Our research group compares control methods on real hardware. We need a bench-top twin-rotor control test rig: a pivoted beam, free in pitch and yaw, that one rotor lifts and a second swings. Students run it beside their own computer.

We identify the plant from constant-thrust trials, so near level the beam must settle by itself. For yaw-only trials, and for carrying, pitch must lock at any angle. One press must stop both rotors, and they must stay off until someone deliberately restarts them. Live mains parts must sit behind earthed metal that needs a tool to open. Fuses and plugs must be reachable while the rig stands on its feet.

It works in a dry indoor laboratory at 15 to 30 °C, a few hours a day, and connects to a PC by USB and to a standard C13 mains lead. A university workshop will build it. It has machine tools, printers, welding, woodworking, composites and electronics benches, and can order castings, mouldings, extrusions, cut or coated work and catalogue parts.

| Need | Target or limit |
|---|---|
| Number built | 5 a year |
| Swept circle | 1,000 mm diameter at most |
| Highest moving point above bench | 1,250 mm at most |
| Mass | 16 kg at most |
| Free travel | yaw ±150°, pitch ±45° or more |
| Angle reading, both axes | 0.1° or finer |
| Yaw drag | at most 10% of the steady steering torque |
| Yaw from rest to 90°/s | within 0.5 s |
| Level flight | 25 to 50% of full lifting thrust |
| Settles at constant thrust | at level and up to 15° above |
| Thrust to withstand | lifting rotor 3.4 N, swinging rotor 2.5 N |
| Sideways push at pitch-axis height, unbolted | 15 N without tipping |
| Supply | 230 V, 130 W continuous |
| Start and stop buttons | 250 mm or more outside the swept circle |

## Design

**What steering demands**

Reaching 90°/s in 0.5 s takes 3.1 rad/s². I estimate 0.08 kg·m² turning in yaw, so the swinging rotor must leave 0.25 N·m after drag. Pitch needs a known overweight at the main end: too little and the lifting rotor idles at level, too much and it has no reserve.

**Arms and height**

The main propeller is 250 mm across on a 312 mm arm. Its tips reach √(437² + 58²) = 441 mm from the column. Stretching both arms by 19% would fill the permitted circle, but inertia would grow 42% and steering torque only 19%. The shorter beam is quicker. The tail arm is 326 mm with a 152 mm propeller.

The pitch axis stands 717 mm above the bench, on a column over a 285 mm square box.

**A yaw axis that hardly drags**

The tail gives about 1.5 N steadily (to be tested): 1.5 × 0.326 = 0.49 N·m. A tenth of that is 0.049 N·m. Flange units with sealed inserts are the obvious purchase, but their lips rub at about 31 mm radius. Four lips could share only 1.6 N of friction, and I estimate several times that.

So I buy F210 housings empty and fit shielded 61911 bearings. Each sits in a turned steel cartridge whose 89.98 mm ball swivels in the housing's seat, so both bearings line up with the column. Palmgren's grease term for two is 2 × 160×10⁻⁷ × 2 × 67.5³ = 20 N·mm. With the load's share I allow 0.025 N·m.

A slip ring would give endless yaw, but its brushes would rub on this axis. The brief doesn't ask for endless turning, so the leads hang in loops.

**Weight where it steadies the rig**

The 6061 column, 55 mm outside and 40 mm inside, is much stronger than thrust requires. Its size comes with the housings, and I want those for their weight. At a cautious 12 kg, with feet 122 mm from the centre, tipping takes 12 × 9.81 × 122/717 = 20 N. Without the housings' 3.3 kg it would take 14.5 N, just short of the 15 N asked for. Four steel tie rods hold the units 158 mm apart. A 6 mm doubler stiffens the sheet top beneath them.

**Balancing the beam**

The beam is a 5/8 inch 6061 tube with a 1.5 mm wall. A 135 mm brass plug in its main end weighs 133 g and adds 0.133 × 9.81 × 0.217 = 0.28 N·m. The total overweight is about 0.40 N·m, so level flight takes 0.40/0.312 = 1.3 N, or 38% of 3.4 N. A short aluminium plug there would leave about 13%.

Overweight alone doesn't settle: its moment falls as the beam rises. A 300 mm stainless rod, with 280 mm below the axis, adds 0.119 × 9.81 × 0.13 = 0.15 sin p, of which the main rotor, above the beam line, leaves about 0.13. The sum, 0.40 cos p + 0.13 sin p, rises up to atan(0.13/0.40) = 18°.

**Rotors**

Each propeller sits directly on a brushed motor; gears would add play and mass at the tips. The main motor gives 0.0182 × 3 A = 0.055 N·m. The tail motor gives 0.0077 × (3.9 − 0.9) = 0.023 N·m, and its symmetrical blades push both ways. Both motors share one face, so one housing design serves both ends. At ten a year a mould makes no sense, so the housings are milled from nylon. Pressed aluminium liners carry the threads that clamp the beam.

**Head, sensing and lock**

Two milled cheeks on a block carry 608 bearings and an 8 mm stainless shaft. The hub's slit ends clamp the tube, and the shaft crosses both. One encoder is coupled to this shaft. For yaw, a magnetic scale ring is set on the column itself, and a head reads it across a 1 mm gap. A shaft encoder under the column would need a mount on the floor, which must come off, or a bracket round the yaw stop's sweep. Beside the column it would need a belt, and a round belt can creep: 25 × π/1800 = 0.044 mm is already 0.1°, and the index would turn with the encoder, so it couldn't show the loss. The ring costs more, but can't creep. Each axis gives 8,192 counts, or 0.044°.

A nylon thumb screw presses a 20 mm brass drum on the pitch shaft. At 300 N and a friction of 0.25 it holds 0.75 N·m, against the beam's 0.42 at most. Nylon creeps, and 0.42/(0.25 × 0.01) = 168 N must remain, which has to be measured after a day.

**Stops, including a bad day**

Rubber buffers stop pitch at ±50°. A fall from top to bottom releases 0.40 × 2 sin 50° = 0.6 J. A run-away of 1.3 J squeezes a buffer 5.5 mm, at 85 N/mm: 467 N at 50 mm. If one side of the tube carried all 23 N·m, that would be 105 MPa; 6061-T6 yields at about 275.

In yaw, a pin through the column's foot meets one rubber spring from either side, leaving ±165°. Above 180°/s the controller cuts the drives. Should that fail, steady thrust over 330° brings 2.7 J and an estimated 770 N. The pin's 12 mm shank then sees 305 MPa, so it is 7075; 6061 would yield. At 770 N, though, the rubber is squeezed through 7 mm of its 9 mm wall and stiffens, so the force will be higher.

**Wires and power**

All four motor leads run along the beam, loop behind the head and hang to a clip on the column. A 330 mm sleeved loop crosses the yaw joint to a tie on a rod. The pitch encoder's cable has its own 340 mm loop.

A 12 V, 12.5 A supply feeds the control board. Both motors at their ratings take 6 A, or 72 W. Two relays in series drop on the stop button, the enable switch, an overload or the watchdog, and only the start button pulls them in again. A sheet guard encloses inlet, mains leads and supply terminals. The 12 V plug fits none of the board's other headers.

**Building five and opening them often**

Sheet parts are laser cut, and bent where needed; most others are turned or milled from stock. Nothing needs a mould or die. The box is welded and coated first, then fitted with doubler, yaw stop and mains parts. Both bearing units are filled on the bench, and the scale ring is laid on the lower one. Rods, upper unit and column follow, with the column's grub screws last so the bearings aren't braced. The read head's bracket has slotted feet, and is set with a 1 mm shim. Then come head, beam, rotors and leads. The floor then brings the board, and the service cover closes the box. A 220 × 130 mm opening in the left side reaches fuses, plugs and the yaw stop's screw.

**Check against the brief**

- Number built: 5 a year, met without moulds or dies.
- Swept circle: 882 mm over the blade tips, to be checked with the cages they still need.
- Highest point: met, 1,089 mm at the upper stop and about 1,112 on a fully squeezed buffer, below 1,250.
- Mass: piece weights sum to 13.4 kg, which leaves 2.6 kg of the 16 for cables and cages; to be weighed.
- Travel: met, ±165° and ±50° for ±150° and ±45°.
- Angle reading: steps of 0.044° meet the 0.1° on both axes, but yaw's error can exceed it. The scale ring may sit 0.03 mm off centre, which misreads yaw by up to 0.03/35 = 0.00086 rad, or 0.05°, either way. Counted from a zero at one extreme, that is up to 2 × 0.049 = 0.098° half a turn away, or 0.142° with the step; the controller must correct it from a table measured on each rig.
- Yaw drag: 5% by calculation, without the stiffness of the two cable loops; to be tested.
- Yaw start: (0.49 − 0.025 − 0.02)/0.08 = 5.6 rad/s², or 0.28 s plus the rotor's run-up; to be tested. The 0.02 is the main rotor's reaction.
- Level flight: 38%, to be tested with the real propeller.
- Settling: not shown at 15°. The moment is 0.4200 N·m there and peaks at 0.4206, so 0.14% more thrust carries the beam over. The pendulum needs a weight at its foot, to be sized and tested. Above 18° only the controller holds the beam.
- Thrust: met; 3.4 N × 292 mm on the tube's 223 mm³ is 4.5 MPa at the hub, and the tail's 2.5 N × 326 mm on the 85 mm³ beside the shaft's hole is 9.6 MPa.
- Push: met, about 18 N against 15, with the beam's heavy end and the box's heavier side toward the tipping edge, though that is still a light shove.
- Supply: met, about 95 W from the mains: 72 W for the motors and some 8 W for the electronics, at 85% efficiency. Both motors at peak can pass 130 W for a second.
- Buttons: 299 mm outside the blades' circle when the station is screwed down at its place, to be checked once the cages widen that circle.
- Pitch lock, restart, mains cover and access: provided, but the guard is screwed to a coated wall and still needs an earth lead; stop circuit, lock and the guard's earth bond to be tested on each rig.
- Connections: met, by USB-A plug and C14 inlet. Motor heat in the nylon housings at 30 °C is still to be measured.

One weak spot I don't accept: the propellers are unguarded, so only distance and the stop button protect people. Before release each needs a wire cage that keeps fingers out, carried by its motor housing; with the cages' size, weight and lost thrust, swept circle, highest point, tipping, the buttons' distance, balance, settling, level flight, yaw drag and yaw start have to be worked out again. The model has no cages yet.

Also open: a yaw run-away puts at least 770 N × 0.09 m = 69 N·m through the head's two set screws, whose grip is untested. It also loads each pitch bearing with 69/0.047 = 1.5 kN, slightly above its static rating. Before release the yaw stop needs a larger, softer buffer and the head a cross pin, with stop pin and bearings worked out again.

A weak spot I accept: two dowels per cheek demand accurate spacing.

design.py (build123d, millimetres) builds the pieces and their assembly, and ends with product, the parts list, where each made piece names the folder of its shop programs. Its other words: bodies: what moves as one, the first standing still; joins: how the copies of a body hold; joints: a tree, each at 0 in the pose drawn; after: joints that move first; holds_by: the pair that keeps a setting, or hand, or load; stops: copies that meet at the end of a range; couples: gears, screws, belts and cables; cables: drawn only; order: each copy with the way it comes from, and how far; show: about six seconds of the product at work; comes_out: pulls right out; beside: lies by the product; yearly: how many are made in a year; spec: the ratings, loads, sizes and flows of such a product; drives: what moves each axis. Part 1 of 3:

FILE: design.py
"""Twin-rotor control rig: a beam that two propellers move in pitch and yaw, on a column, a bearing cage and a box."""

import math

from build123d import *


# ---------------------------------------------------------------- axes and pose
TOP = 200  # top of the box above the bench
PIVOT_Z = TOP + 517  # the pitch axis, which crosses the yaw axis
MAIN_ARM, TAIL_ARM = 312, 326  # from the pitch axis to the rotors' axes
YAW, PITCH = 14, 10.5
TAIL_BLADE = 60
YAW_LIMIT, PITCH_LIMIT = 165, 50  # to each side of the box's front, and of level

# ---------------------------------------------------------------- threads and edges
THREAD = {3: 0.5, 4: 0.7, 5: 0.8, 6: 1.0, 10: 1.5, 12: 1.75}  # ISO coarse pitches
CLEAR = {3: 3.4, 4: 4.5, 5: 5.5, 6: 6.6}  # clearance holes
SINK = 2.24  # ISO 10642 countersink, in diameters
REAM_STOCK, REAM_ROOM = 0.2, 1  # a reamed hole is drilled so much smaller and deeper
LEAD = 0.5  # lead-in chamfer of bores, spigots and shaft ends

# ---------------------------------------------------------------- box
BOX_W = 285
SHEET, BEND_R = 2, 2
FOOT_H, FOOT_SEAT, FOOT_HOLE, FOOT_WASHER = 15, 4.2, 5.3, 12.6
FLOOR_Z = FOOT_H + SHEET  # top of the floor, underside of the shell
BOX_H = TOP - FLOOR_Z
RETURN_W = 30  # return flanges that carry the floor
WELD_GAP = 0.05
FLOOR_W, FLOOR_R = 281, 4
FEET = [(x, y) for x in (-122, 122) for y in (-124, 124)]
FLOOR_SCREWS = [(0, y) for y in (-124, 124)]
CLINCH_HOLE, CLINCH_BODY = {4: 5.4, 5: 6.4}, {4: 7.9, 5: 8.7}  # self-clinching M4 and M5 nuts
STANDOFF_HOLE = 4.2  # seat of a self-clinching M3 standoff
WINDOW_W, WINDOW_H, WINDOW_R, WINDOW_Z = 220, 130, 6, 103  # opening in the left side, from the board's fuses and plugs up to the yaw stop
WINDOW_LAP = 14  # the service cover reaches so far past it
WINDOW_SCREWS = [(y * (WINDOW_W + WINDOW_LAP) / 2, WINDOW_Z + z * (WINDOW_H + WINDOW_LAP) / 2) for y in (-1, 0, 1) for z in (-1, 1)]
VENT_L, COVER_VENT_L, VENT_W, VENT_PITCH, VENT_N = 30, 50, 3, 9, 11  # slots in floor and rear, and in the service cover
REAR_VENTS, FLOOR_VENTS = (-35, 172), (80, 0)  # middles of the rows
TOGGLE_Z, LAMP_Z = TOP - 19, TOP - 40  # on the front's centre line
TOGGLE_HOLE, LAMP_HOLE, GLAND_HOLE, GROMMET_HOLE = 6.2, 12.2, 12.2, 14  # the last passes a moulded USB mini-B plug
GX12_HOLE, GX16_HOLE = 12.2, 16.2
MOTOR_SOCKETS = [(x, 55) for x in (62, 102)]  # x, z on the front: main, tail
ENCODER_SOCKETS = [(x, 55) for x in (-86, -116)]  # x, z on the front: yaw, pitch
GLAND_AT = (-116, TOP - 30)  # y, z on the right side
GROMMET_AT = (-96, -97)  # x, y on the top
INLET_AT, INLET_CUT, INLET_SCREWS = (105, 100), (27.5, 47.5), (-20, 20)  # x, z on the rear; IEC C14 module
EARTH_AT = (82, 64)  # x, z on the rear
STATION_AT, USB_PLUG_AT = (380, -660), (-380, -640)  # start and stop buttons and PC stand at the operator's place, 300 outside the blades' circle

# ---------------------------------------------------------------- cage; F210 housings: ball seat 90, bolts 111 apart
UNIT_A, UNIT_E, UNIT_HOLE, UNIT_G = 143, 111, 16, 18  # flange: side, bolts, holes, thickness
UNIT_BOSS, UNIT_BOSS_H, UNIT_MID, UNIT_SEAT = 112, 40, 22, 90.02  # the ball seat is 90 H7
UNIT_SLOT_W = 24.6  # loading slots in the housing's back
UNIT_BORE, UNIT_RIM, UNIT_H = 50, 62.5, 54.6  # locking sleeve: bore, collar, top
YAW_BEARING_BORE, YAW_BEARING_D, YAW_BEARING_W = 55, 80, 13  # 61911-2Z
YAW_BEARING_RIM, YAW_BEARING_LIP, SHIELD_GAP, SHIELD_DEPTH = 63, 73, 0.25, 0.5  # its shields lie between the rings' faces, clear of the inner ring
CARTRIDGE_D, CARTRIDGE_W = 89.98, 24  # a ball of 90 h7, which swivels in the housing's seat
CARTRIDGE_SEAT, CARTRIDGE_HOLE, CARTRIDGE_FLOOR = 80.02, 74, 2.5  # H7, with a shoulder under the outer ring only
CARTRIDGE_LOW, CARTRIDGE_HIGH = UNIT_MID - CARTRIDGE_W / 2, UNIT_MID + CARTRIDGE_W / 2
YAW_BEARING_Z = CARTRIDGE_LOW + CARTRIDGE_FLOOR
YAW_BEARING_TOP = YAW_BEARING_Z + YAW_BEARING_W
CIRCLIP_T, CIRCLIP_GROOVE, CIRCLIP_SLOT = 2.5, 83.5, 2.65  # DIN 472 80 x 2.5, over the outer ring
CIRCLIP_B, CIRCLIP_LUG, CIRCLIP_GAP, CIRCLIP_HOLE = 7, 8.5, 10, 3
SPIGOT_D, SPIGOT_Z = 55.02, YAW_BEARING_Z - 1  # m5: the sleeve is pressed into the inner ring, up to its collar
GRUB_Z, GRUB_ANGLES = 45.6, (-100, 20)
CAGE_H = 158  # from the lower unit's back to the upper one's
RODS = [(x * UNIT_E / 2, y * UNIT_E / 2) for x in (-1, 1) for y in (-1, 1)]
ROD_D, ROD_THREAD, ROD_L, ROD_Z = 14, 12, 225, TOP - 25
ROD_CHAMFER, ROD_WASHER_D, ROD_WASHER_T, ROD_NUT_H = 1.2, 24, 2.5, 10.8
ROD_RELIEF, ROD_HOLE = (9.4, 3), 12.5
ROD_INSET = ROD_WASHER_T + ROD_NUT_H  # the inner nuts are run up to the rod's shoulders, which so set the cage's height
ROD_SHOULDERS = (TOP + UNIT_G + ROD_INSET - ROD_Z, TOP + CAGE_H - ROD_INSET - ROD_Z)
BUSH_D, BUSH_BORE, BUSH_L = UNIT_HOLE - 0.15, 12.1, 15  # centre the rods in the units' bolt holes
COLUMN_HOLE = 65
DOUBLER_T, DOUBLER_X, DOUBLER_W, DOUBLER_R = 6, (-122, 72), 144, 16  # stiffens the top under cage and bracket
DOUBLER_Z = TOP - SHEET - DOUBLER_T

# ---------------------------------------------------------------- head, in z from the pitch axis
BLOCK_W, BLOCK_H, BLOCK_R = 64, 40, 1
BLOCK_BORE, BLOCK_BORE_H = 50, 20
CHEEK_W, CHEEK_T, CHEEK_LOW, CHEEK_HIGH = 70, 12, -48, 24
CHEEK_IN = BLOCK_W / 2 - CHEEK_T  # half the gap between the cheeks
CHEEK_Y = CHEEK_IN + CHEEK_T / 2
BLOCK_Z = CHEEK_LOW - BLOCK_H
BLOCK_SET_Z = (6.5, 15.5)  # set screws in the rear face
CHEEK_SCREW_X, CHEEK_BORE, CHEEK_BORE_H, CHEEK_TAP = 25, 9, 10, 12  # M5 from under the block
DOWEL_X, DOWEL_D, DOWEL_L, DOWEL_HOLE_H = 12, 4, 12, 7
BEARING_BORE, BEARING_D, BEARING_W, BEARING_RIM = 8, 22, 7, 12.5  # 608
BEARING_SEAT = 21.98  # N7: the outer ring is pressed in
RELIEF_D, RELIEF_H, CHEEK_HOLE = 18, 1, 12  # the seat's shoulder bears on the outer ring only
CAP_T, CAP_SCREW_X, CAP_TAP, CAP_NOTCH_W, CAP_BRIDGE = 5, 28, 9, 22, 10  # notches clear the beam on a squeezed buffer
STANDOFF_SQUARE, STANDOFF_L, STANDOFF_FLATS = 36, 50, 7  # carry the pitch encoder
STANDOFF_CORNER = STANDOFF_FLATS / math.sqrt(3)
PLATE_W, PLATE_T, PLATE_R = 48, 3, 6
LOCK_W, LOCK_H, LOCK_L, LOCK_Z, LOCK_SCREWS = 25, 12, 18, -18, (-8, 8)
LOCK_REACH = 12  # its thumb screw stands so far behind the cheek, under the drum on the pitch shaft
THUMB_D, THUMB_L, THUMB_HEAD, THUMB_DISC, THUMB_H, THUMB_COLLAR, THUMB_KNURL = 5, 20, 20, 4, 11.5, 10, 57  # DIN 464
BUFFER_D, BUFFER_H, BUFFER_STUD = 25, 15, 10  # rubber stops of the pitch, where the beam would meet the block
BUFFER_THREAD, BUFFER_R, BUFFER_PLATE, BUFFER_TAP = 6, 3, 2, 12
PITCH_LEVER = 50  # the beam lies flat on a buffer's face so far from the pitch axis
RIDGE_W, RIDGE_H, CHANNEL_W = 32, 8, 34  # the roof between the cheeks, whose flanks carry the buffers

# ---------------------------------------------------------------- column, in z from the bench
COLUMN_D, JOURNAL_D = 55, 49.97  # the journals slide into 50 H7
COLUMN_BORE, NECK_D = 40, 49.92
SHOULDER_Z = TOP + CAGE_H + UNIT_H  # stands on the upper locking sleeve
NECK_Z = PIVOT_Z + BLOCK_Z  # carries the head block
COLUMN_END = NECK_Z + BLOCK_BORE_H - 1
COLUMN_FLAT, FLAT_Z = 24, NECK_Z + 2  # from the axis, and where it begins; clocks the head
PIN_D, PIN_REACH, PIN_HOLE, PIN_SHANK, PIN_TAP = 16, 95, 12, 11.97, 14  # the stop pin passes through both walls of the foot
PIN_SEAT, PIN_SEAT_W = 23, 20  # flats for its shoulder and its screw's washer
PIN_WASHER_D, PIN_WASHER_T = 19, 5
YAW_BUFFER_D, YAW_BUFFER_BORE, YAW_BUFFER_L = 32, 13.5, 50  # ISO 10069-1 rubber spring; the pin meets it from either side, before the cables wind up
POST_D, POST_HEAD_D, POST_HEAD, POST_TAP = 13.4, 22, 4, 20  # carries it under the doubler
POST_AT = (-(YAW_BUFFER_D + PIN_D) / 2 / math.sin(math.radians(YAW_LIMIT)), 0)
STOP_DROP = 30  # the pin passes under the rods' ends
STOP_Z = DOUBLER_Z - STOP_DROP
COLUMN_Z = STOP_Z - 15
CLIP_SEATS = [(60, TOP + 240), (80, TOP + 270)]  # angle from the main end, z: screws of the clips for motor leads and encoder cable, behind the column

# ---------------------------------------------------------------- encoders; 40 mm servo face: pilot 20, three M3 on 30, shaft 6
ENCODER_D, ENCODER_L, ENCODER_PILOT, ENCODER_PILOT_H, ENCODER_PCD = 40, 34, 20, 5, 30
ENCODER_SHAFT, ENCODER_SHAFT_L, ENCODER_FLAT, ENCODER_OUTLET = 6, 20, 2.5, (-26, 0, -27)
ENCODER_HOLES = [(ENCODER_PCD / 2 * math.cos(math.radians(a)), ENCODER_PCD / 2 * math.sin(math.radians(a))) for a in (0, 120, 240)]
PILOT_HOLE = ENCODER_PILOT + 0.2
BRACKET_X, BRACKET_W, BRACKET_H, BRACKET_FEET = -99, 50, 46, 88
BRACKET_HOLES = [(x, y) for x in (-14, 14) for y in (-37, 37)]
BRACKET_TONGUE, BRACKET_PLAY = (61, 40), 2  # the tongue reaches over the lower unit; slots in the feet let the read head's gap be set
SCALE_D, SCALE_H, SCALE_SET_Z = 70, 18, 14  # magnetic ring on the column: its poles lie below its set screws
READ_HEAD, READ_SCREWS, READ_GAP = (14, 36, 26), (-13, 13), 1
READ_X = -SCALE_D / 2 - READ_GAP - READ_HEAD[0] / 2
COUPLING_D, COUPLING_L, COUPLING_Y, COUPLING_SET = 19, 25, 48, 4

# ---------------------------------------------------------------- beam
BEAM_D, BEAM_WALL, BEAM_CROSS_HOLE, BEAM_SCREW_HOLE = 15.875, 1.5, 8.1, 4.2  # drawn tube of 5/8 inch
BEAM_SEAT, BEAM_SLOT_PLAY = 16, 2  # the sockets' screws pass through slots, so that the tube's end alone sets the arm
HUB_L, HUB_W, HUB_H, HUB_SET_Y = 40, 34, 24, 12.5
HUB_BOSS_D, HUB_BOSS_Y = 12, CHEEK_IN - 0.05  # stand between the bearings' inner rings
SLIT_W, SLIT_X, SLIT_Y = 1.5, 8, -5  # cross cuts free the hub's ends as clamps
PINCH_X, PINCH_BORE, PINCH_BORE_H = 14, 6, 3.5  # their M3 screws
SLEEVE_D, SLEEVE_L = 11, COUPLING_Y - CHEEK_IN - BEARING_W
DRUM_D, DRUM_L, DRUM_SET = 20, 14, 6  # the sleeve's outer end, on which the pitch lock bears
SHAFT_D, SHAFT_STEP_D, SHAFT_HEAD_D = 7.99, 10, 14  # slides into the 608 bearings
SHAFT_FRONT, SHAFT_HEAD_END, SHAFT_STEP_END, SHAFT_END = -58, -38, -CHEEK_IN - BEARING_W, 56  # along y
SHAFT_FLAT, SHAFT_FLATS = 3.5, [(-16, 16), (38, SHAFT_END)]  # for the set screws of hub, sleeve and coupling
PENDULUM_D, PENDULUM_HOLE, PENDULUM_L, PENDULUM_UP, PENDULUM_Y = 7.94, 8, 300, 20, -46  # drawn rod of 5/16 inch
PLUG_D, PLUG_L, PLUG_NECK_D, PLUG_NECK = 12.6, 36, 7, (13.5, 28.5)
TRIM_L = 135  # the brass plug: it sets the beam's overweight
PLUG_HEAD_D, PLUG_HEAD = 15.6, 2  # lies between the tube's end and the socket's floor
TAPE_W, TAPE_T, BLACK_TAPES, WHITE_TAPES = 20, 0.5, (-73, 80), (-186, 187)
WIRE_D, LEAD_BEND = 1.8, 9  # motor leads, 0.75 mm2, extra flexible; the radius of their turns
WIRE_Y, WIRE_R = 0.95, 8.9  # side by side on the beam
WHITE_TURN, BLACK_TURN = 205, 240  # wound so far round it at the tapes: they leave it on its rear side
TAPE_BULGE = (2.4, 7.9)  # a tape's radius round the leads, and how far from the beam's axis
WRAP_BORE, WRAP_D, WRAP_L = 4.6, 5.6, 14  # turns of tape that bind the hanging leads
WRAP_X, WRAP_Z = 65, (-23, -181, -232)  # one by the beam and two beside the column, in z from the pitch axis
WRAP_Y, WRAP_TILT = (45, 46, 26), (45, -32, -12)  # the leads hang in a bow behind the head
BOW_AT = (126, -100)  # y, z of the main leads' bow, their slack for the pitch
BUNDLE_D = 5  # four motor leads in their sleeve, or an encoder's cable
CLIP_W, CLIP_T, CLIP_BEND, CLIP_HOLE, CLIP_SCREW, CLIP_END = 10, 1.2, 1, 4.4, 10.5, 15.5  # P-clips; screw and legs' end from the cable's axis
CLIP_AXIS, CLIP_LEGS = BUNDLE_D / 2 + CLIP_T, 2 * CLIP_T + 0.2  # heights of the cable's axis and of the screw's seat
TIE_T, TIE_W, TIE_HEAD = 1, 2.5, (5, 3.6, 4.7)  # cable ties
STANDOFF_TIE_Y, ROD_TIE_Z = 50, TOP + 70  # grip the tail's leads, and the two yaw loops

# ---------------------------------------------------------------- motor housings: z along the motor, x away from the pivot
HOUSING_L, HOUSING_W, HOUSING_LOW, HOUSING_HIGH, HOUSING_R = 44, 42, -41, 31, 2
SOCKET_D, SOCKET_END, SOCKET_FLOOR, SOCKET_SCREWS = 40, -66, -24, (-50, -40)
LINER_D, LINER_L, LINER_GRIP, LINER_KNURL, LINER_HOLE = 28, 40, 0.08, 30, 5  # carries the socket screws' threads; they pass the nylon freely
POCKET_D, MOTOR_Z = 37, 28.5
REAR_VENT_D, REAR_VENT_Z = 10, 16.5  # behind the motor's cooling window
HOUSING_VENTS = [(-14, 13, 3), (-14, -2, 5), (-14, -17, 3), (12, 20, 3), (11, -35, 5)]  # x, z, diameter
COVER_T, COVER_VENT, COVER_LEAD_HOLE, COVER_TAP = 3, 12, 5, 9
COVER_SCREWS = [(x, y) for x in (-17.5, 17.5) for y in (-16.5, 16.5)]
DISC_D, DISC_T = 37, 2.5
BEAM_FROM, BEAM_TO = -TAIL_ARM - SOCKET_FLOOR + PLUG_HEAD, MAIN_ARM + SOCKET_FLOOR - PLUG_HEAD
# Both motors have the face of the 540 size: boss 13, two M3 at 25, shaft 1/8 inch
CAN_D, CAN_CAP, CAN_BOSS, CAN_BOSS_H, CAN_LENGTHS = 35.8, 7, 13, 4.5, (57, 50)  # the last: main, tail
CAN_SCREWS, CAN_TABS, CAN_TAB_L = (-12.5, 12.5), (-11.8, 11.8), 6
MOTOR_SHAFT, MOTOR_SHAFT_L, MOTOR_FLAT, MOTOR_TAP = 3.175, 24, 1.3, 3.5
BOSS_HOLE = CAN_BOSS + 0.1
ADAPTER_Z, ADAPTER_NOSE, ADAPTER_D, ADAPTER_CONE, ADAPTER_BODY, ADAPTER_L = 40, 12, 22, 5, 14, 41
ADAPTER_BORE, ADAPTER_BORE_H, ADAPTER_SET_Z = 3.2, 13, 9
PILOT_D, PILOT_FLATS, PILOT_L, STUD_D, STUD_RELIEF = 7.95, 6.4, 7, 6, (4.4, 2)  # enters a propeller bore of 8 with flats 6.5 apart
PROP_Z, PROP_HUB_D, PROP_HUB_H, PROP_BORE, PROP_FLATS = ADAPTER_Z + ADAPTER_BODY, 20, 8, 8, 6.5
MAIN_PROP, TAIL_PROP = (250, 115, 26), (152, 100, 17)  # diameter, pitch, widest chord
BLADE_ROWS = [(0.24, 0.72, 2.6), (0.42, 1, 2.2), (0.62, 0.93, 1.8), (0.82, 0.68, 1.4), (0.95, 0.42, 1.1), (1, 0.2, 0.9)]  # share of radius and of chord, thickness
PROP_WASHER_D, PROP_WASHER_T, PROP_WASHER_HOLE, PROP_WASHER_EDGE = 22, 3, 6.1, 1.5

# ---------------------------------------------------------------- electrics in the box
SUPPLY_AT, SUPPLY_SIZE, SUPPLY_STEP, SUPPLY_PITCH = (-25, 100), (159, 97, 30), 17, 9.5  # x, z on the rear
SUPPLY_HOLES = [(x, y) for x in (-58.5, 58.5) for y in (-38.5, 38.5)]
SUPPLY_SCREWS = [(SUPPLY_SIZE[0] / 2 - SUPPLY_STEP / 2, 16.25 - k * SUPPLY_PITCH, 19.5) for k in range(7)]  # L, N, earth, -V, -V, +V, +V
GUARD_X, GUARD_W, GUARD_H, GUARD_FEET = (30, 140), 102, 52, 140  # shuts in all that carries mains, from the supply's case to the right side
GUARD_T, GUARD_R, GUARD_GAP = 1, 1, 1
GUARD_SCREWS = [(sum(GUARD_X) / 2, y) for y in (-62, 62)]  # x, and z from the supply's middle
OUTLET_AT, OUTLET_HOLE, OUTLET_BORE = (64, -22), 12, 8  # grommet of the 12 V leads
MAINS_TIE_AT, MAINS_BUNDLE = (72, 108, 113), 4.8  # binds L and N between inlet and supply
BOARD_AT, BOARD_TURN = (-80, 5), 90  # along the service opening
BOARD_L, BOARD_W, BOARD_T, BOARD_R, BOARD_HOLE = 190, 100, 1.6, 3, 3.2
BOARD_HOLES = [(x, y) for x in (-90, 0, 90) for y in (-45, 45)]
BOARD_STANDOFF = 12
BOARD_Z = FOOT_H + BOARD_STANDOFF
# Headers: middle of the pin row and its turn
SUPPLY_PLUG = {"J1": (78.5, 36, 180)}  # 12 V in: the only XT30, so that its lead fits none of the JST headers
POWER_PLUGS = {"J2": (76, -2, -90), "J3": (76, -32, -90)}  # main motor, tail motor
ENCODER_PLUGS = {"J4": (-80, 16, 0), "J5": (-80, 32, 0)}  # yaw, pitch
STOP_PLUG = {"J6": (-20, 42, 0)}  # start and stop buttons
SWITCH_PLUGS = {"J7": (-36, 42, 0), "J8": (-24, 26, 0)}  # enable, lamp
VH_PITCH, VH_HOLE, VH_H, XH_PITCH, XH_H = 3.96, 1.7, 16.5, 2.5, 9.8
XT_PITCH, XT_HOLE, XT_L, XT_W, XT_H, XT_KEY = 5, 1.8, 10.2, 5.2, 17, 1.5  # XT30UPB-M with an XT30U-F seated
USB_PORT = (-93, -20, 8)  # mouth of the controller's socket, on the board

# ---------------------------------------------------------------- panel parts
GX = {  # thread: flange, nut flats, front, back, bore, pins, pin circle, plug ring, plug body, plug length, cable
    12: (15, 14, 9.5, 6.5, 9.6, 5, 5.4, 15, 13, 34, 5),
    16: (19, 18, 11.5, 7.5, 13.2, 2, 7.6, 19, 17, 39, 7)}
GX_CUP, GX_ENTRY = 4, 12
LEAD_SLEEVE_BORE, LEAD_SLEEVE_L = 4, 24  # fills a GX16's cable clamp round two leads
TOGGLE_TABS, TOGGLE_PIVOT, TOGGLE_TILT = (-4.7, 0), 6.9, 12.5
LAMP_TABS, LAMP_L = (-2.5, 2.5), 24
INLET_PINS = [(-7, -15.5), (7, -15.5), (0, -11.5)]  # L, N, earth
INLET_SWITCH_TABS = [(x, y) for y in (10.5, 17.5) for x in (-4, 4)]  # L and N in, L and N out
INLET_DEPTH, INLET_TAB_L, ROCKER_AT, ROCKER_TILT = 24, 8, (0, 14, 2), 9
RING_END, RING_T = (17, 0, 1.65), 0.75  # where the wire enters a ring terminal, and the ring's thickness
FLANGE_NUT_H = 4.6
STATION_W, STATION_L, STATION_BASE_H, STATION_H, STATION_WALL = 68, 120, 27, 53, 2.5
STATION_STOP, STATION_START, STATION_TRAVEL, START_TRAVEL = (0, -25), (0, 25), 5, 4
STATION_FIXING = (40, 106)  # four holes by which it is screwed to the desk

UP, DOWN = (Align.CENTER, Align.CENTER, Align.MIN), (Align.CENTER, Align.CENTER, Align.MAX)
X, Y, Z = Vector(1, 0, 0), Vector(0, 1, 0), Vector(0, 0, 1)


# ================================================================ features
def facing(point, z_dir, x_dir=None):
    """A place at the point whose z looks along z_dir."""
    return Location(Plane(origin=point, x_dir=x_dir, z_dir=z_dir))


def tap_drill(d):
    return round(d - THREAD[d] + 0.04, 1)


def drilled_depth(d, thread_depth):
    """A blind tapped hole is drilled three pitches deeper than its thread."""
    return round(thread_depth + 3 * THREAD[d], 1)


def sunk(d, depth, lead=0.0):
    """A bore at the current places, with a lead-in chamfer."""
    Cylinder(d / 2, depth, align=DOWN, mode=Mode.SUBTRACT)
    if lead:
        Cone(d / 2, d / 2 + lead, lead, align=DOWN, mode=Mode.SUBTRACT)


def tapped(d, depth):
    """A blind tapped hole at the current places."""
    sunk(d, depth)
    sunk(tap_drill(d), drilled_depth(d, depth))


def reamed(d, depth, lead=0.0):
    """A blind reamed hole at the current places, with room for the reamer's chips."""
    sunk(d, depth, lead)
    sunk(d - REAM_STOCK, depth + REAM_ROOM)


def half_section(points):
    """The half section of a round piece, from its corners (radius, z)."""
    with BuildSketch(Plane.XZ) as section:
        with BuildLine():
            Polyline(points, close=True)
        make_face()
    return section.sketch


def vent_row(upright, length=VENT_L):
    """A row of cooling slots about the origin."""
    with BuildSketch() as row:
        with GridLocations(VENT_PITCH, VENT_PITCH, *((VENT_N, 1) if upright else (1, VENT_N))):
            SlotOverall(length, VENT_W, rotation=90 * upright)
    return row.sketch


def top_hat(width, height, feet, thickness, radius):
    """The section of a bent top hat, in y and z; it stands on z = 0."""
    out, inner, under = width / 2, width / 2 - thickness, height - thickness
    half = [(out, height), (out, thickness), (feet / 2, thickness), (feet / 2, 0), (inner, 0), (inner, under)]
    with BuildSketch() as hat:
        with BuildLine():
            Polyline(half + [(-y, z) for y, z in reversed(half)], close=True)
        make_face()
        for corners, bend in (([(out, height), (inner, 0)], radius + thickness), ([(out, thickness), (inner, under)], radius)):
            fillet([v for v in hat.vertices() if (round(abs(v.X), 3), round(v.Y, 3)) in corners], bend)
    return hat.sketch


def ring(bore, d, height):
    with BuildPart() as piece:
        Cylinder(d / 2, height, align=UP)
        Hole(bore / 2)
    return piece.part


def hexagon(flats, z, height):
    """A hexagon on the z axis with its corners turned off."""
    corner = flats / math.sqrt(3)
    with BuildPart() as nut:
        with Locations((0, 0, z)):
            Cylinder(corner + 0.01, height, align=UP)
        chamfer(nut.edges().filter_by(GeomType.CIRCLE), min(0.9 * (corner - flats / 2), height / 5))
        with BuildSketch(Plane.XY.offset(z)):
            RegularPolygon(corner, 6)
        extrude(amount=height, mode=Mode.INTERSECT)
    return nut.part


# ================================================================ box
def top_holes():
    """What is cut out of the box's top, in x and y."""
    with BuildSketch() as holes:
        Circle(COLUMN_HOLE / 2)
        with Locations(RODS):
            Circle(ROD_HOLE / 2)
        with Locations([(BRACKET_X + x, y) for x, y in BRACKET_HOLES]):
            Circle(CLEAR[4] / 2)
        with Locations(POST_AT):  # under the bracket
            Circle(CLEAR[6] / 2)
        with Locations(GROMMET_AT):
            Circle(GROMMET_HOLE / 2)
    return holes.sketch


def front_holes():
    """What is cut out of the front, in x and z."""
    with BuildSketch() as holes:
        with Locations((0, TOGGLE_Z)):
            Circle(TOGGLE_HOLE / 2)
        with Locations((0, LAMP_Z)):
            Circle(LAMP_HOLE / 2)
        with Locations(MOTOR_SOCKETS):
            Circle(GX16_HOLE / 2)
        with Locations(ENCODER_SOCKETS):
            Circle(GX12_HOLE / 2)
    return holes.sketch


def rear_holes():
    """What is cut out of the rear, in x and z"""
    with BuildSketch() as holes:
        with Locations(INLET_AT):
            RectangleRounded(*INLET_CUT, 1.5)
            with Locations([(x, 0) for x in INLET_SCREWS]):
                Circle(CLEAR[3] / 2)
        with Locations(EARTH_AT, *[(x, SUPPLY_AT[1] + z) for x, z in GUARD_SCREWS]):
            Circle(CLEAR[4] / 2)
        with Locations(SUPPLY_AT), Locations(SUPPLY_HOLES):
            Circle(CLEAR[3] / 2)
        with Locations(REAR_VENTS):
            add(vent_row(True))
    return holes.sketch


def make_box_shell():
    """Front, top and rear in one sheet, with two return flanges."""
    inside = BOX_W - 2 * SHEET
    with BuildPart() as shell:
        with BuildSketch(Plane.YZ):
            with Locations((0, FLOOR_Z + BOX_H / 2)):
                RectangleRounded(BOX_W, BOX_H, BEND_R + SHEET)
                RectangleRounded(inside, BOX_H - 2 * SHEET, BEND_R, mode=Mode.SUBTRACT)
            with Locations((0, FLOOR_Z)):
                Rectangle(BOX_W - 2 * RETURN_W, 4 * SHEET, mode=Mode.SUBTRACT)
        extrude(amount=BOX_W / 2, both=True)
        with BuildSketch(Plane.XY.offset(TOP)):
            add(top_holes())
        extrude(amount=-SHEET, mode=Mode.SUBTRACT)
        with BuildSketch(Plane.XZ.offset(BOX_W / 2)):
            add(front_holes())
        extrude(amount=-SHEET, mode=Mode.SUBTRACT)
        with BuildSketch(Plane.XZ.offset(-inside / 2)):
            add(rear_holes())
        extrude(amount=-SHEET, mode=Mode.SUBTRACT)
        with Locations([(x, y, FLOOR_Z + SHEET) for x, y in FEET + FLOOR_SCREWS]):
            sunk(CLINCH_HOLE[5], SHEET)
    return shell.part


def side_outline():
    """Fills the shell's open end, in y and z."""
    with BuildSketch() as side:
        with Locations((0, FLOOR_Z + BOX_H / 2)):
            RectangleRounded(BOX_W - 2 * (SHEET + WELD_GAP), BOX_H - 2 * (SHEET + WELD_GAP), BEND_R)
        with Locations((0, FLOOR_Z + SHEET + 0.2)):
            Rectangle(BOX_W - 2 * RETURN_W - 1, 2 * SHEET)
    return side.sketch


def make_left_side():
    with BuildPart() as side:
        with BuildSketch():
            add(side_outline())
            with Locations((0, WINDOW_Z)):
                RectangleRounded(WINDOW_W, WINDOW_H, WINDOW_R, mode=Mode.SUBTRACT)
            with Locations(WINDOW_SCREWS):
                Circle(CLINCH_HOLE[4] / 2, mode=Mode.SUBTRACT)
        extrude(amount=SHEET)
    return side.part


def make_service_cover():
    """Comes off with the rig standing on its feet"""
    with BuildPart() as cover:
        with BuildSketch():
            with Locations((0, WINDOW_Z)):
                RectangleRounded(WINDOW_W + 2 * WINDOW_LAP, WINDOW_H + 2 * WINDOW_LAP, WINDOW_R)
                add(vent_row(True, COVER_VENT_L), mode=Mode.SUBTRACT)
            with Locations(WINDOW_SCREWS):
                Circle(CLEAR[4] / 2, mode=Mode.SUBTRACT)
        extrude(amount=SHEET)
    return cover.part


def make_right_side():
    with BuildPart() as side:
        with BuildSketch():
            add(side_outline())
            with Locations(GLAND_AT):
                Circle(GLAND_HOLE / 2, mode=Mode.SUBTRACT)
        extrude(amount=SHEET)
    return side.part


def make_floor():
    """Carries the board, and comes off downward"""
    with BuildPart() as floor:
        with BuildSketch():
            RectangleRounded(BOX_W, FLOOR_W, FLOOR_R)
            with Locations(FEET + FLOOR_SCREWS):
                Circle(CLEAR[5] / 2, mode=Mode.SUBTRACT)
            with Locations(Location(BOARD_AT, BOARD_TURN)), Locations(BOARD_HOLES):
                Circle(STANDOFF_HOLE / 2, mode=Mode.SUBTRACT)
            with Locations(FLOOR_VENTS, (-FLOOR_VENTS[0], FLOOR_VENTS[1])):
                add(vent_row(False), mode=Mode.SUBTRACT)
        extrude(amount=SHEET)
    return floor.part


FLAP_W, FLAP_LOW = GUARD_W - 2 * (GUARD_T + GUARD_R + GUARD_GAP / 2), SUPPLY_SIZE[2] + GUARD_GAP  # the guard's end flap


def make_mains_guard():
    """A top hat on the rear wall, over inlet, earth stud, mains leads and the supply's terminals; a flap shuts its end down to the supply's case"""
    bend = GUARD_R + GUARD_T
    with BuildPart() as guard:
        with BuildSketch(Plane.YZ.offset(GUARD_X[0] + bend)):
            add(top_hat(GUARD_W, GUARD_H, GUARD_FEET, GUARD_T, GUARD_R))
        extrude(amount=GUARD_X[1] - GUARD_X[0] - bend)
        with BuildSketch(Plane.XZ) as flap:
            with Locations((GUARD_X[0], GUARD_H)):
                Rectangle(2 * bend, GUARD_H - FLAP_LOW, align=(Align.MIN, Align.MAX))
                with Locations((GUARD_T, -GUARD_T)):
                    Rectangle(2 * bend, GUARD_H, align=(Align.MIN, Align.MAX), mode=Mode.SUBTRACT)
            outer, inner = (column.sort_by(Axis.Y)[-1] for column in flap.vertices().group_by(Axis.X)[:2])
            fillet(outer, bend)
            fillet(flap.vertices().sort_by_distance(inner)[0], GUARD_R)
        extrude(amount=FLAP_W / 2, both=True)
        with Locations(GUARD_SCREWS):
            Hole(CLINCH_HOLE[4] / 2)
        with Locations(OUTLET_AT):
            Hole(OUTLET_HOLE / 2)
    return guard.part


def doubler_blank():
    with BuildSketch() as blank:
        with Locations((sum(DOUBLER_X) / 2, 0)):
            RectangleRounded(DOUBLER_X[1] - DOUBLER_X[0], DOUBLER_W, DOUBLER_R)
        Circle(COLUMN_HOLE / 2, mode=Mode.SUBTRACT)
        with Locations(RODS):
            Circle(ROD_HOLE / 2, mode=Mode.SUBTRACT)
        with Locations(POST_AT):
            Circle(CLEAR[6] / 2, mode=Mode.SUBTRACT)
    return blank.sketch


DOUBLER_TAPS = [(BRACKET_X + x, y) for x, y in BRACKET_HOLES]


def make_doubler():
    with BuildPart() as doubler:
        extrude(doubler_blank(), DOUBLER_T)
        with Locations(DOUBLER_TAPS):
            Hole(4 / 2)
    return doubler.part


def encoder_face_holes():
    with BuildSketch() as holes:
        Circle(PILOT_HOLE / 2)
        with Locations(ENCODER_HOLES):
            Circle(CLEAR[3] / 2)
    return holes.sketch


def make_encoder_bracket():
    """A top hat whose tongue carries the yaw's read head."""
    with BuildPart() as bracket:
        with BuildSketch(Plane.YZ):
            add(top_hat(BRACKET_W, BRACKET_H, BRACKET_FEET, SHEET, BEND_R))
        extrude(amount=BRACKET_W / 2, both=True)
        with Locations((0, 0, BRACKET_H - SHEET)):
            Box(*BRACKET_TONGUE, SHEET, align=(Align.MIN, Align.CENTER, Align.MIN))
        with Locations([(READ_X - BRACKET_X, y, BRACKET_H) for y in READ_SCREWS]):
            sunk(CLEAR[3], SHEET)
        with BuildSketch():
            with Locations(BRACKET_HOLES):
                SlotCenterToCenter(BRACKET_PLAY, CLEAR[4])
        extrude(amount=SHEET, mode=Mode.SUBTRACT)
    return bracket.part


# ================================================================ yaw axis
def make_tie_rod():
    """M12 at both ends, with a shoulder for each inner nut."""
    low, high = ROD_SHOULDERS
    with BuildPart() as rod:
        Cylinder(ROD_THREAD / 2, ROD_L, align=UP)
        chamfer(rod.edges().filter_by(GeomType.CIRCLE), ROD_CHAMFER)
        with Locations((0, 0, low)):
            Cylinder(ROD_D / 2, high - low, align=UP)
        with BuildSketch(Plane.XY.offset(low - ROD_RELIEF[1]), Plane.XY.offset(high)):  # thread reliefs
            Circle(ROD_D / 2)
            Circle(ROD_RELIEF[0] / 2, mode=Mode.SUBTRACT)
        extrude(amount=ROD_RELIEF[1], mode=Mode.SUBTRACT)
    return rod.part


BUSH_PROFILE = [  # from the spigot's end to the flange's face, on which the nut bears
    (BUSH_D / 2 - LEAD, -BUSH_L), (BUSH_D / 2, LEAD - BUSH_L), (BUSH_D / 2, 0), (ROD_WASHER_D / 2, 0), (ROD_WASHER_D / 2, ROD_WASHER_T)]


def make_centring_bush():
    """The washer of an inner nut, with a spigot that fills the unit's bolt hole."""
    with BuildPart() as bush:
        revolve(half_section([(BUSH_BORE / 2, -BUSH_L), *BUSH_PROFILE, (BUSH_BORE / 2, ROD_WASHER_T)]), Axis.Z)
        chamfer(bush.edges().filter_by(GeomType.CIRCLE).group_by(SortBy.RADIUS)[0], LEAD)
    return bush.part


def make_bearing_cartridge():
    """Holds a shielded bearing in a housing's ball seat, where it swivels into line with the column"""
    with BuildPart() as cartridge:
        with Locations((0, 0, UNIT_MID)):
            Sphere(CARTRIDGE_D / 2)
            Cylinder(CARTRIDGE_D, CARTRIDGE_W, mode=Mode.INTERSECT)
        Hole(CARTRIDGE_HOLE / 2)
        with Locations((0, 0, CARTRIDGE_HIGH)):
            sunk(CARTRIDGE_SEAT, CARTRIDGE_HIGH - YAW_BEARING_Z, LEAD)
        with Locations((0, 0, YAW_BEARING_TOP + CIRCLIP_SLOT)):
            sunk(CIRCLIP_GROOVE, CIRCLIP_SLOT)
    return cartridge.part


GRUBS = [Rot(0, 0, angle) * facing((UNIT_BORE / 2, 0, GRUB_Z), X) for angle in GRUB_ANGLES]
LOCKING_PROFILE = [  # from the spigot's end to the collar's top
    (SPIGOT_D / 2 - LEAD, SPIGOT_Z), (SPIGOT_D / 2, SPIGOT_Z + 2 * LEAD), (SPIGOT_D / 2, YAW_BEARING_TOP), (UNIT_RIM / 2 - LEAD, YAW_BEARING_TOP),
    (UNIT_RIM / 2, YAW_BEARING_TOP + LEAD), (UNIT_RIM / 2, UNIT_H - LEAD), (UNIT_RIM / 2 - LEAD, UNIT_H)]


def make_locking_sleeve():
    """Its collar stands on a yaw bearing's inner ring, and two grub screws lock it on the column."""
    with BuildPart() as sleeve:
        revolve(half_section([(UNIT_BORE / 2, SPIGOT_Z), *LOCKING_PROFILE, (UNIT_BORE / 2, UNIT_H)]), Axis.Z)
        chamfer(sleeve.edges().filter_by(GeomType.CIRCLE).group_by(SortBy.RADIUS)[0], LEAD)
        with Locations(GRUBS):
            Cylinder(10 / 2, UNIT_RIM - UNIT_BORE + 2, mode=Mode.SUBTRACT)
    return sleeve.part


CLIP_SCREWS = [Rot(0, 0, angle) * facing((COLUMN_D / 2, 0, z), X, Y) for angle, z in CLIP_SEATS]


def make_column():
    """A tube turned down for the two bearing units and for the head."""
    r, neck, big, bore = JOURNAL_D / 2, NECK_D / 2, COLUMN_D / 2, COLUMN_BORE / 2
    with BuildPart() as column:
        revolve(half_section([
            (bore, COLUMN_Z), (r - 2 * LEAD, COLUMN_Z), (r, COLUMN_Z + 2 * LEAD), (r, SHOULDER_Z), (big, SHOULDER_Z),
            (big, NECK_Z), (neck, NECK_Z), (neck, COLUMN_END - 2 * LEAD), (neck - 2 * LEAD, COLUMN_END), (bore, COLUMN_END)]), Axis.Z)
        with Locations((0, COLUMN_FLAT, FLAT_Z)):
            Box(COLUMN_D, COLUMN_D, BLOCK_BORE_H, align=(Align.CENTER, Align.MIN, Align.MIN), mode=Mode.SUBTRACT)
        with Locations([facing((s * PIN_SEAT, 0, STOP_Z), s * X, Z) for s in (-1, 1)]):  # the stop pin's flats and hole
            Box(PIN_SEAT_W, COLUMN_D, COLUMN_D, align=UP, mode=Mode.SUBTRACT)
            sunk(PIN_HOLE, PIN_SEAT, LEAD)
        with Locations(CLIP_SCREWS):
            sunk(4, big)
    return column.part


PIN_L, PIN_SHANK_L = PIN_REACH - PIN_SEAT, 2 * PIN_SEAT - 0.5
PIN_PROFILE = [  # from the shank's end to the tip; z = 0 is the shoulder
    (PIN_SHANK / 2 - LEAD, -PIN_SHANK_L), (PIN_SHANK / 2, LEAD - PIN_SHANK_L), (PIN_SHANK / 2, 0),
    (PIN_D / 2, 0), (PIN_D / 2, PIN_L - 2 * LEAD), (PIN_D / 2 - 2 * LEAD, PIN_L)]


def make_stop_pin():
    """Passes through the column's foot, is drawn against its shoulder by a screw, and meets the yaw buffer."""
    with BuildPart() as pin:
        revolve(half_section([(0, -PIN_SHANK_L), *PIN_PROFILE, (0, PIN_L)]), Axis.Z)
        with Locations(facing((0, 0, -PIN_SHANK_L), -Z)):
            tapped(6, PIN_TAP)
    return pin.part


def make_pin_washer():
    """Bridges the stop pin's hole under the screw's head."""
    with BuildPart() as washer:
        Cylinder(PIN_WASHER_D / 2, PIN_WASHER_T, align=UP)
        chamfer(washer.edges().group_by(Axis.Z)[-1], LEAD)
        Hole(CLEAR[6] / 2)
    return washer.part


POST_L = YAW_BUFFER_L + POST_HEAD
POST_PROFILE = [  # from the end under the doubler to the head
    (POST_D / 2 - LEAD, 0), (POST_D / 2, -LEAD), (POST_D / 2, -YAW_BUFFER_L),
    (POST_HEAD_D / 2, -YAW_BUFFER_L), (POST_HEAD_D / 2, LEAD - POST_L), (POST_HEAD_D / 2 - LEAD, -POST_L)]


def make_stop_post():
    """Hangs under the doubler, with the yaw buffer standing on its head"""
    with BuildPart() as post:
        revolve(half_section([(0, 0), *POST_PROFILE, (0, -POST_L)]), Axis.Z)
        tapped(6, POST_TAP)
    return post.part


SCALE_SCREWS = [Rot(0, 0, angle) * facing((UNIT_BORE / 2, 0, SCALE_SET_Z), X) for angle in GRUB_ANGLES]  # lock the scale ring on the column


# ================================================================ head
CHEEK_SCREWS = [(x, y) for y in (-CHEEK_Y, CHEEK_Y) for x in (-CHEEK_SCREW_X, CHEEK_SCREW_X)]
DOWELS = [(x, y) for y in (-CHEEK_Y, CHEEK_Y) for x in (-DOWEL_X, DOWEL_X)]
CAP_SCREWS = [(x, y) for y in (-CHEEK_Y, CHEEK_Y) for x in (-CAP_SCREW_X, CAP_SCREW_X)]
STANDOFFS = [(x * STANDOFF_SQUARE / 2, y * STANDOFF_SQUARE / 2) for x in (-1, 1) for y in (-1, 1)]
REAR_TAPS = STANDOFFS + [(x, LOCK_Z) for x in LOCK_SCREWS]

# The pitch buffers' seats, on the head block: each lies parallel to the beam at its limit.
PITCH_SEATS = [Pos(0, 0, -BLOCK_Z) * Rot(0, s * PITCH_LIMIT, 0) * Pos(s * PITCH_LEVER, 0, -BEAM_D / 2 - BUFFER_H) for s in (-1, 1)]


def make_head_block():
    """Sits over the column's neck and carries the cheeks and the pitch buffers."""
    with BuildPart() as block:
        Box(BLOCK_W, BLOCK_W, BLOCK_H, align=UP)
        fillet(block.edges().filter_by(Axis.Z), BLOCK_R)
        with Locations(facing((0, 0, 0), -Z)):
            sunk(BLOCK_BORE, BLOCK_BORE_H, LEAD)
        with Locations([facing((x, y, 0), -Z) for x, y in CHEEK_SCREWS]):
            CounterBoreHole(CLEAR[5] / 2, CHEEK_BORE / 2, CHEEK_BORE_H)
        with Locations([(x, y, BLOCK_H) for x, y in DOWELS]):
            reamed(DOWEL_D, DOWEL_HOLE_H, LEAD)
        with Locations((0, 0, BLOCK_H)):
            Box(BLOCK_W, RIDGE_W, RIDGE_H, align=UP)
        with Locations(PITCH_SEATS):
            Box(BLOCK_W, CHANNEL_W, BLOCK_H, align=UP, mode=Mode.SUBTRACT)
            tapped(BUFFER_THREAD, BUFFER_TAP)
        with Locations([facing((0, BLOCK_W / 2, z), Y) for z in BLOCK_SET_Z]):
            sunk(6, BLOCK_W / 2)
    return block.part


def cheek(encoder_side):
    """Lies on its outer face, with the pitch axis along z and up along y."""
    with BuildPart() as plate:
        with Locations((0, (CHEEK_LOW + CHEEK_HIGH) / 2)):
            Box(CHEEK_W, CHEEK_HIGH - CHEEK_LOW, CHEEK_T, align=UP)
        with Locations((0, 0, CHEEK_T)):
            sunk(BEARING_SEAT, BEARING_W, LEAD)
            sunk(RELIEF_D, BEARING_W + RELIEF_H)
            Hole(CHEEK_HOLE / 2)
        with Locations([facing((x, CHEEK_LOW, CHEEK_T / 2), -Y) for x in (-CHEEK_SCREW_X, CHEEK_SCREW_X)]):
            tapped(5, CHEEK_TAP)
        with Locations([facing((x, CHEEK_LOW, CHEEK_T / 2), -Y) for x in (-DOWEL_X, DOWEL_X)]):
            reamed(DOWEL_D, DOWEL_HOLE_H, LEAD)
        with Locations([facing((x, CHEEK_HIGH, CHEEK_T / 2), Y) for x in (-CAP_SCREW_X, CAP_SCREW_X)]):
            tapped(4, CAP_TAP)
        if encoder_side:
            with Locations(REAR_TAPS):
                Hole(4 / 2)
    return plate.part


def make_front_cheek():
    return cheek(False)


def make_rear_cheek():
    return cheek(True)


def cap_blank():
    with BuildSketch() as blank:
        Rectangle(CHEEK_W, BLOCK_W)
        with Locations([(s * (CAP_BRIDGE + CHEEK_W) / 2, 0) for s in (-1, 1)]):
            SlotOverall(CHEEK_W, CAP_NOTCH_W, mode=Mode.SUBTRACT)
    return blank.sketch


def make_head_cap():
    with BuildPart() as cap:
        extrude(cap_blank(), CAP_T)
        with Locations([(x, y, CAP_T) for x, y in CAP_SCREWS]):
            CounterSinkHole(CLEAR[4] / 2, SINK * 4 / 2, counter_sink_angle=90)
    return cap.part


def make_encoder_plate():
    with BuildPart() as plate:
        with BuildSketch():
            RectangleRounded(PLATE_W, PLATE_W, PLATE_R)
            add(encoder_face_holes(), mode=Mode.SUBTRACT)
            with Locations(STANDOFFS):
                Circle(CLEAR[4] / 2, mode=Mode.SUBTRACT)
        extrude(amount=PLATE_T)
    return plate.part


def make_lock_block():
    """Stands on the rear cheek, and carries the thumb screw that locks the pitch"""
    with BuildPart() as block:
        Box(LOCK_W, LOCK_H, LOCK_L, align=UP)
        with Locations([(x, 0) for x in LOCK_SCREWS]):
            Hole(CLEAR[4] / 2)
        with Locations(facing((0, 0, LOCK_REACH), Y)):
            Hole(THUMB_D / 2)
    return block.part


# ================================================================ pitch axis
def make_beam_hub():
    """Its slit ends clamp the beam; the pitch shaft crosses both and pins them."""
    behind = (Align.CENTER, Align.MIN, Align.CENTER)
    with BuildPart() as hub:
        Cylinder(HUB_BOSS_D / 2, 2 * HUB_BOSS_Y, rotation=(90, 0, 0))
        chamfer(hub.edges().filter_by(GeomType.CIRCLE), LEAD)
        Box(HUB_L, HUB_W, HUB_H)
        with Locations([facing((s * HUB_L / 2, 0, 0), s * X) for s in (-1, 1)]):
            sunk(BEAM_SEAT, HUB_L / 2, LEAD)
        with Locations([facing((0, s * HUB_BOSS_Y, 0), s * Y) for s in (-1, 1)]):
            sunk(BEARING_BORE, HUB_BOSS_Y, LEAD)
        with Locations([(0, y, HUB_H / 2) for y in (-HUB_SET_Y, HUB_SET_Y)]):
            sunk(4, HUB_H / 2)
        with Locations([(s * SLIT_X, SLIT_Y, 0) for s in (-1, 1)]):
            Box(SLIT_W, HUB_W, HUB_H, align=behind, mode=Mode.SUBTRACT)
        with Locations([(s * (SLIT_X + HUB_L / 2), 0, 0) for s in (-1, 1)]):
            Box(HUB_L, HUB_W, SLIT_W, align=behind, mode=Mode.SUBTRACT)
        with Locations([(s * PINCH_X, HUB_SET_Y, HUB_H / 2) for s in (-1, 1)]):
            sunk(PINCH_BORE, PINCH_BORE_H)
            sunk(CLEAR[3], HUB_H / 2)
            Hole(3 / 2)
    return hub.part


SHAFT_PROFILE = [  # from the encoder's end to the pendulum's
    (SHAFT_D / 2 - LEAD, SHAFT_END), (SHAFT_D / 2, SHAFT_END - LEAD), (SHAFT_D / 2, SHAFT_STEP_END), (SHAFT_STEP_D / 2, SHAFT_STEP_END),
    (SHAFT_STEP_D / 2, SHAFT_HEAD_END), (SHAFT_HEAD_D / 2 - LEAD, SHAFT_HEAD_END), (SHAFT_HEAD_D / 2, SHAFT_HEAD_END - LEAD),
    (SHAFT_HEAD_D / 2, SHAFT_FRONT + 2 * LEAD), (SHAFT_HEAD_D / 2 - 2 * LEAD, SHAFT_FRONT)]


def make_pitch_shaft():
    """Along z, with its flats toward +x; the pendulum passes through its head."""
    with BuildPart() as shaft:
        revolve(half_section([(0, SHAFT_END), *SHAFT_PROFILE, (0, SHAFT_FRONT)]), Axis.Z)
        for start, end in SHAFT_FLATS:
            with Locations((SHAFT_FLAT, 0, start)):
                Box(SHAFT_D, SHAFT_D, end - start, align=(Align.MIN, Align.CENTER, Align.MIN), mode=Mode.SUBTRACT)
        with Locations(facing((0, 0, PENDULUM_Y), X)):
            Hole(PENDULUM_HOLE / 2)
        with Locations(facing((0, 0, SHAFT_FRONT), -Z)):
            sunk(5, PENDULUM_Y - SHAFT_FRONT)
    return shaft.part


SLEEVE_PROFILE = [  # from the inner ring to the coupling
    (SLEEVE_D / 2 - LEAD / 2, 0), (SLEEVE_D / 2, LEAD / 2), (SLEEVE_D / 2, SLEEVE_L - DRUM_L), (DRUM_D / 2 - LEAD, SLEEVE_L - DRUM_L),
    (DRUM_D / 2, SLEEVE_L - DRUM_L + LEAD), (DRUM_D / 2, SLEEVE_L - LEAD), (DRUM_D / 2 - LEAD, SLEEVE_L)]


def make_coupling_sleeve():
    """Stands on the rear inner ring and is set on the shaft's flat; its drum takes the pitch lock."""
    with BuildPart() as sleeve:
        revolve(half_section([(0, 0), *SLEEVE_PROFILE, (0, SLEEVE_L)]), Axis.Z)
        with Locations(facing((0, 0, 0), -Z)):
            sunk(BEARING_BORE, SLEEVE_L, LEAD / 2)
        with Locations(facing((DRUM_D / 2, 0, SLEEVE_L - DRUM_SET), X)):
            sunk(4, DRUM_D / 2)
    return sleeve.part


def make_pendulum():
    with BuildPart() as rod:
        Cylinder(PENDULUM_D / 2, PENDULUM_L, align=DOWN)
        chamfer(rod.edges().filter_by(GeomType.CIRCLE), LEAD)
    return rod.part


BEAM_SLOTS = [  # the main rotor's on top, the tail rotor's in front
    *[Plane((MAIN_ARM + x, 0, 0), X, Z) for x in SOCKET_SCREWS], *[Plane((-TAIL_ARM - x, 0, 0), X, -Y) for x in SOCKET_SCREWS]]


def make_beam():
    """Its end slots, a quarter turn apart, clock the two rotors."""
    with BuildPart() as beam:
        with BuildSketch(Plane.YZ.offset(BEAM_FROM)):
            Circle(BEAM_D / 2)
            Circle(BEAM_D / 2 - BEAM_WALL, mode=Mode.SUBTRACT)
        extrude(amount=BEAM_TO - BEAM_FROM)
        with Locations(facing((0, 0, 0), Y)):
            Hole(BEAM_CROSS_HOLE / 2)
        with BuildSketch(*BEAM_SLOTS):
            SlotCenterToCenter(BEAM_SLOT_PLAY, BEAM_SCREW_HOLE)
        extrude(amount=BEAM_D, mode=Mode.SUBTRACT)
    return beam.part


def plug(length):
    """Lies in an end of the beam; the socket's screws pass through the tube and bear on its neck."""
    with BuildPart() as body:
        Cylinder(PLUG_D / 2, length, align=UP)
        chamfer(body.edges().group_by(Axis.Z)[-1], LEAD)
        Cylinder(PLUG_HEAD_D / 2, PLUG_HEAD, align=UP)
        with BuildSketch(Plane.XY.offset(PLUG_NECK[0])):
            Circle(PLUG_D)
            Circle(PLUG_NECK_D / 2, mode=Mode.SUBTRACT)
        extrude(amount=PLUG_NECK[1] - PLUG_NECK[0], mode=Mode.SUBTRACT)
    return body.part


def make_beam_plug():
    return plug(PLUG_L)


def make_trim_plug():
    """The main end's plug, in brass: its weight brings the main rotor into the middle of its speeds."""
    return plug(TRIM_L)


# ================================================================ rotors
def make_motor_housing():
    """A nylon block round the motor, with a socket for the beam."""
    with BuildPart() as housing:
        with Locations((0, 0, HOUSING_LOW)):
            Box(HOUSING_L, HOUSING_W, HOUSING_HIGH - HOUSING_LOW, align=UP)
        fillet(housing.edges().filter_by(Axis.X), HOUSING_R)
        with BuildSketch(Plane.YZ.offset(-HOUSING_L / 2)):
            Circle(SOCKET_D / 2)
        extrude(amount=SOCKET_END + HOUSING_L / 2)
        chamfer(housing.faces().sort_by(Axis.X)[0].edges(), 2 * LEAD)
        with Locations(facing((SOCKET_END, 0, 0), -X)):
            sunk(LINER_D, SOCKET_FLOOR - SOCKET_END, 2 * LEAD)
        with Locations(facing((0, 0, HOUSING_LOW), -Z)):
            sunk(POCKET_D, MOTOR_Z - HOUSING_LOW, LEAD)
        Hole(BOSS_HOLE / 2)
        with Locations([(x, 0, HOUSING_HIGH) for x in CAN_SCREWS]):
            sunk(CLEAR[3], HOUSING_HIGH - MOTOR_Z)
        with Locations([(x, 0, SOCKET_D / 2) for x in SOCKET_SCREWS]):
            sunk(LINER_HOLE, SOCKET_D / 2)
        with Locations([facing((x, y, HOUSING_LOW), -Z) for x, y in COVER_SCREWS]):
            tapped(3, COVER_TAP)
        for x, z, d in HOUSING_VENTS:
            with Locations(facing((x, 0, z), Y)):
                Hole(d / 2)
        with Locations(facing((0, HOUSING_W / 2, REAR_VENT_Z), Y)):
            sunk(REAR_VENT_D, HOUSING_W / 2)
    return housing.part


def make_socket_liner():
    """Knurled, and pressed to the socket's floor with its threads under the socket's holes: screws, plug, tube and liner clamp metal on metal."""
    with BuildPart() as liner:
        Cylinder((LINER_D + LINER_GRIP) / 2, LINER_L, align=UP)
        Hole(BEAM_SEAT / 2)
        chamfer(liner.edges().filter_by(GeomType.CIRCLE), LEAD)
        with Locations([facing((LINER_D, 0, SOCKET_FLOOR - x), X) for x in SOCKET_SCREWS]):
            sunk(4, LINER_D)
    return liner.part


def make_motor_cover():
    with BuildPart() as cover:
        with BuildSketch():
            RectangleRounded(HOUSING_L, HOUSING_W, HOUSING_R)
            Circle(COVER_VENT / 2, mode=Mode.SUBTRACT)
            with Locations([(x, 0) for x in CAN_TABS]):
                Circle(COVER_LEAD_HOLE / 2, mode=Mode.SUBTRACT)
            with Locations(COVER_SCREWS):
                Circle(CLEAR[3] / 2, mode=Mode.SUBTRACT)
        extrude(amount=COVER_T)
    return cover.part


def make_motor_disc():
    """Spreads the motor screws' pull over the nylon wall."""
    with BuildPart() as disc:
        Cylinder(DISC_D / 2, DISC_T, align=UP)
        chamfer(disc.edges().group_by(Axis.Z)[-1], LEAD)
        Hole(BOSS_HOLE / 2)
        with Locations([(x, 0, DISC_T) for x in CAN_SCREWS]):
            CounterSinkHole(CLEAR[3] / 2, SINK * 3 / 2, counter_sink_angle=90)
    return disc.part


PILOT_END = ADAPTER_BODY + PILOT_L
ADAPTER_PROFILE = [  # from the stud's tip to the nose
    (STUD_D / 2 - 0.7, ADAPTER_L), (STUD_D / 2, ADAPTER_L - 0.7), (STUD_D / 2, PILOT_END), (PILOT_D / 2 - LEAD, PILOT_END), (PILOT_D / 2, PILOT_END - LEAD),
    (PILOT_D / 2, ADAPTER_BODY), (ADAPTER_D / 2, ADAPTER_BODY), (ADAPTER_D / 2, ADAPTER_CONE), (ADAPTER_NOSE / 2, 0)]


def make_propeller_adapter():
    with BuildPart() as adapter:
        revolve(half_section([(0, ADAPTER_L), *ADAPTER_PROFILE, (0, 0)]), Axis.Z)
        with BuildSketch(Plane.XY.offset(PILOT_END)):  # thread relief
            Circle(PILOT_D / 2)
            Circle(STUD_RELIEF[0] / 2, mode=Mode.SUBTRACT)
        extrude(amount=STUD_RELIEF[1], mode=Mode.SUBTRACT)
        with Locations([(0, s * (PILOT_FLATS + PILOT_D) / 2, ADAPTER_BODY) for s in (-1, 1)]):
            Box(2 * PILOT_D, PILOT_D, PILOT_L, align=UP, mode=Mode.SUBTRACT)
        with Locations(facing((0, 0, 0), -Z)):
            reamed(ADAPTER_BORE, ADAPTER_BORE_H, LEAD)
        with Locations(facing((0, 0, ADAPTER_SET_Z), X)):  # two set screws, opposite for balance
            Hole(3 / 2)
    return adapter.part


def make_propeller_washer():
    with BuildPart() as washer:
        Cylinder(PROP_WASHER_D / 2, PROP_WASHER_T, align=UP)
        chamfer(washer.edges().group_by(Axis.Z)[-1], PROP_WASHER_EDGE)
        Hole(PROP_WASHER_HOLE / 2)
    return washer.part


def make_control_board():
    with BuildPart() as board:
        with BuildSketch():
            RectangleRounded(BOARD_L, BOARD_W, BOARD_R)
            with Locations(BOARD_HOLES):
                Circle(BOARD_HOLE / 2, mode=Mode.SUBTRACT)
            with Locations([Location((x, y), turn) for x, y, turn in POWER_PLUGS.values()]), GridLocations(VH_PITCH, 0, 2, 1):
                Circle(VH_HOLE / 2, mode=Mode.SUBTRACT)
            with Locations([Location((x, y), turn) for x, y, turn in SUPPLY_PLUG.values()]), GridLocations(XT_PITCH, 0, 2, 1):
                Circle(XT_HOLE / 2, mode=Mode.SUBTRACT)
        extrude(amount=BOARD_T)
    return board.part


# ================================================================ bought: fasteners
KEY = {3: 2.5, 4: 3, 5: 4, 6: 5, 10: 8}  # hexagon keys of ISO 4762
SMALL_KEY = {3: 1.5, 4: 2, 5: 2.5, 6: 3, 10: 5}  # of ISO 4026
NUT = {3: (5.5, 2.4), 5: (8, 4.7), 12: (18, ROD_NUT_H)}  # ISO 4032: flats, height


def screw(head, d, length, key, key_depth):
    """head: its outline (radius, z), from the top down to the shank."""
    tip = min(0.12 * d, 0.6)
    with BuildPart() as body:
        revolve(half_section([(0, head[0][1]), *head, (d / 2, tip - length), (d / 2 - tip, -length), (0, -length)]), Axis.Z)
        with BuildSketch(Plane.XY.offset(head[0][1])):
            RegularPolygon(key / 2, 6, major_radius=False)
        extrude(amount=-key_depth, mode=Mode.SUBTRACT)
    return body.part
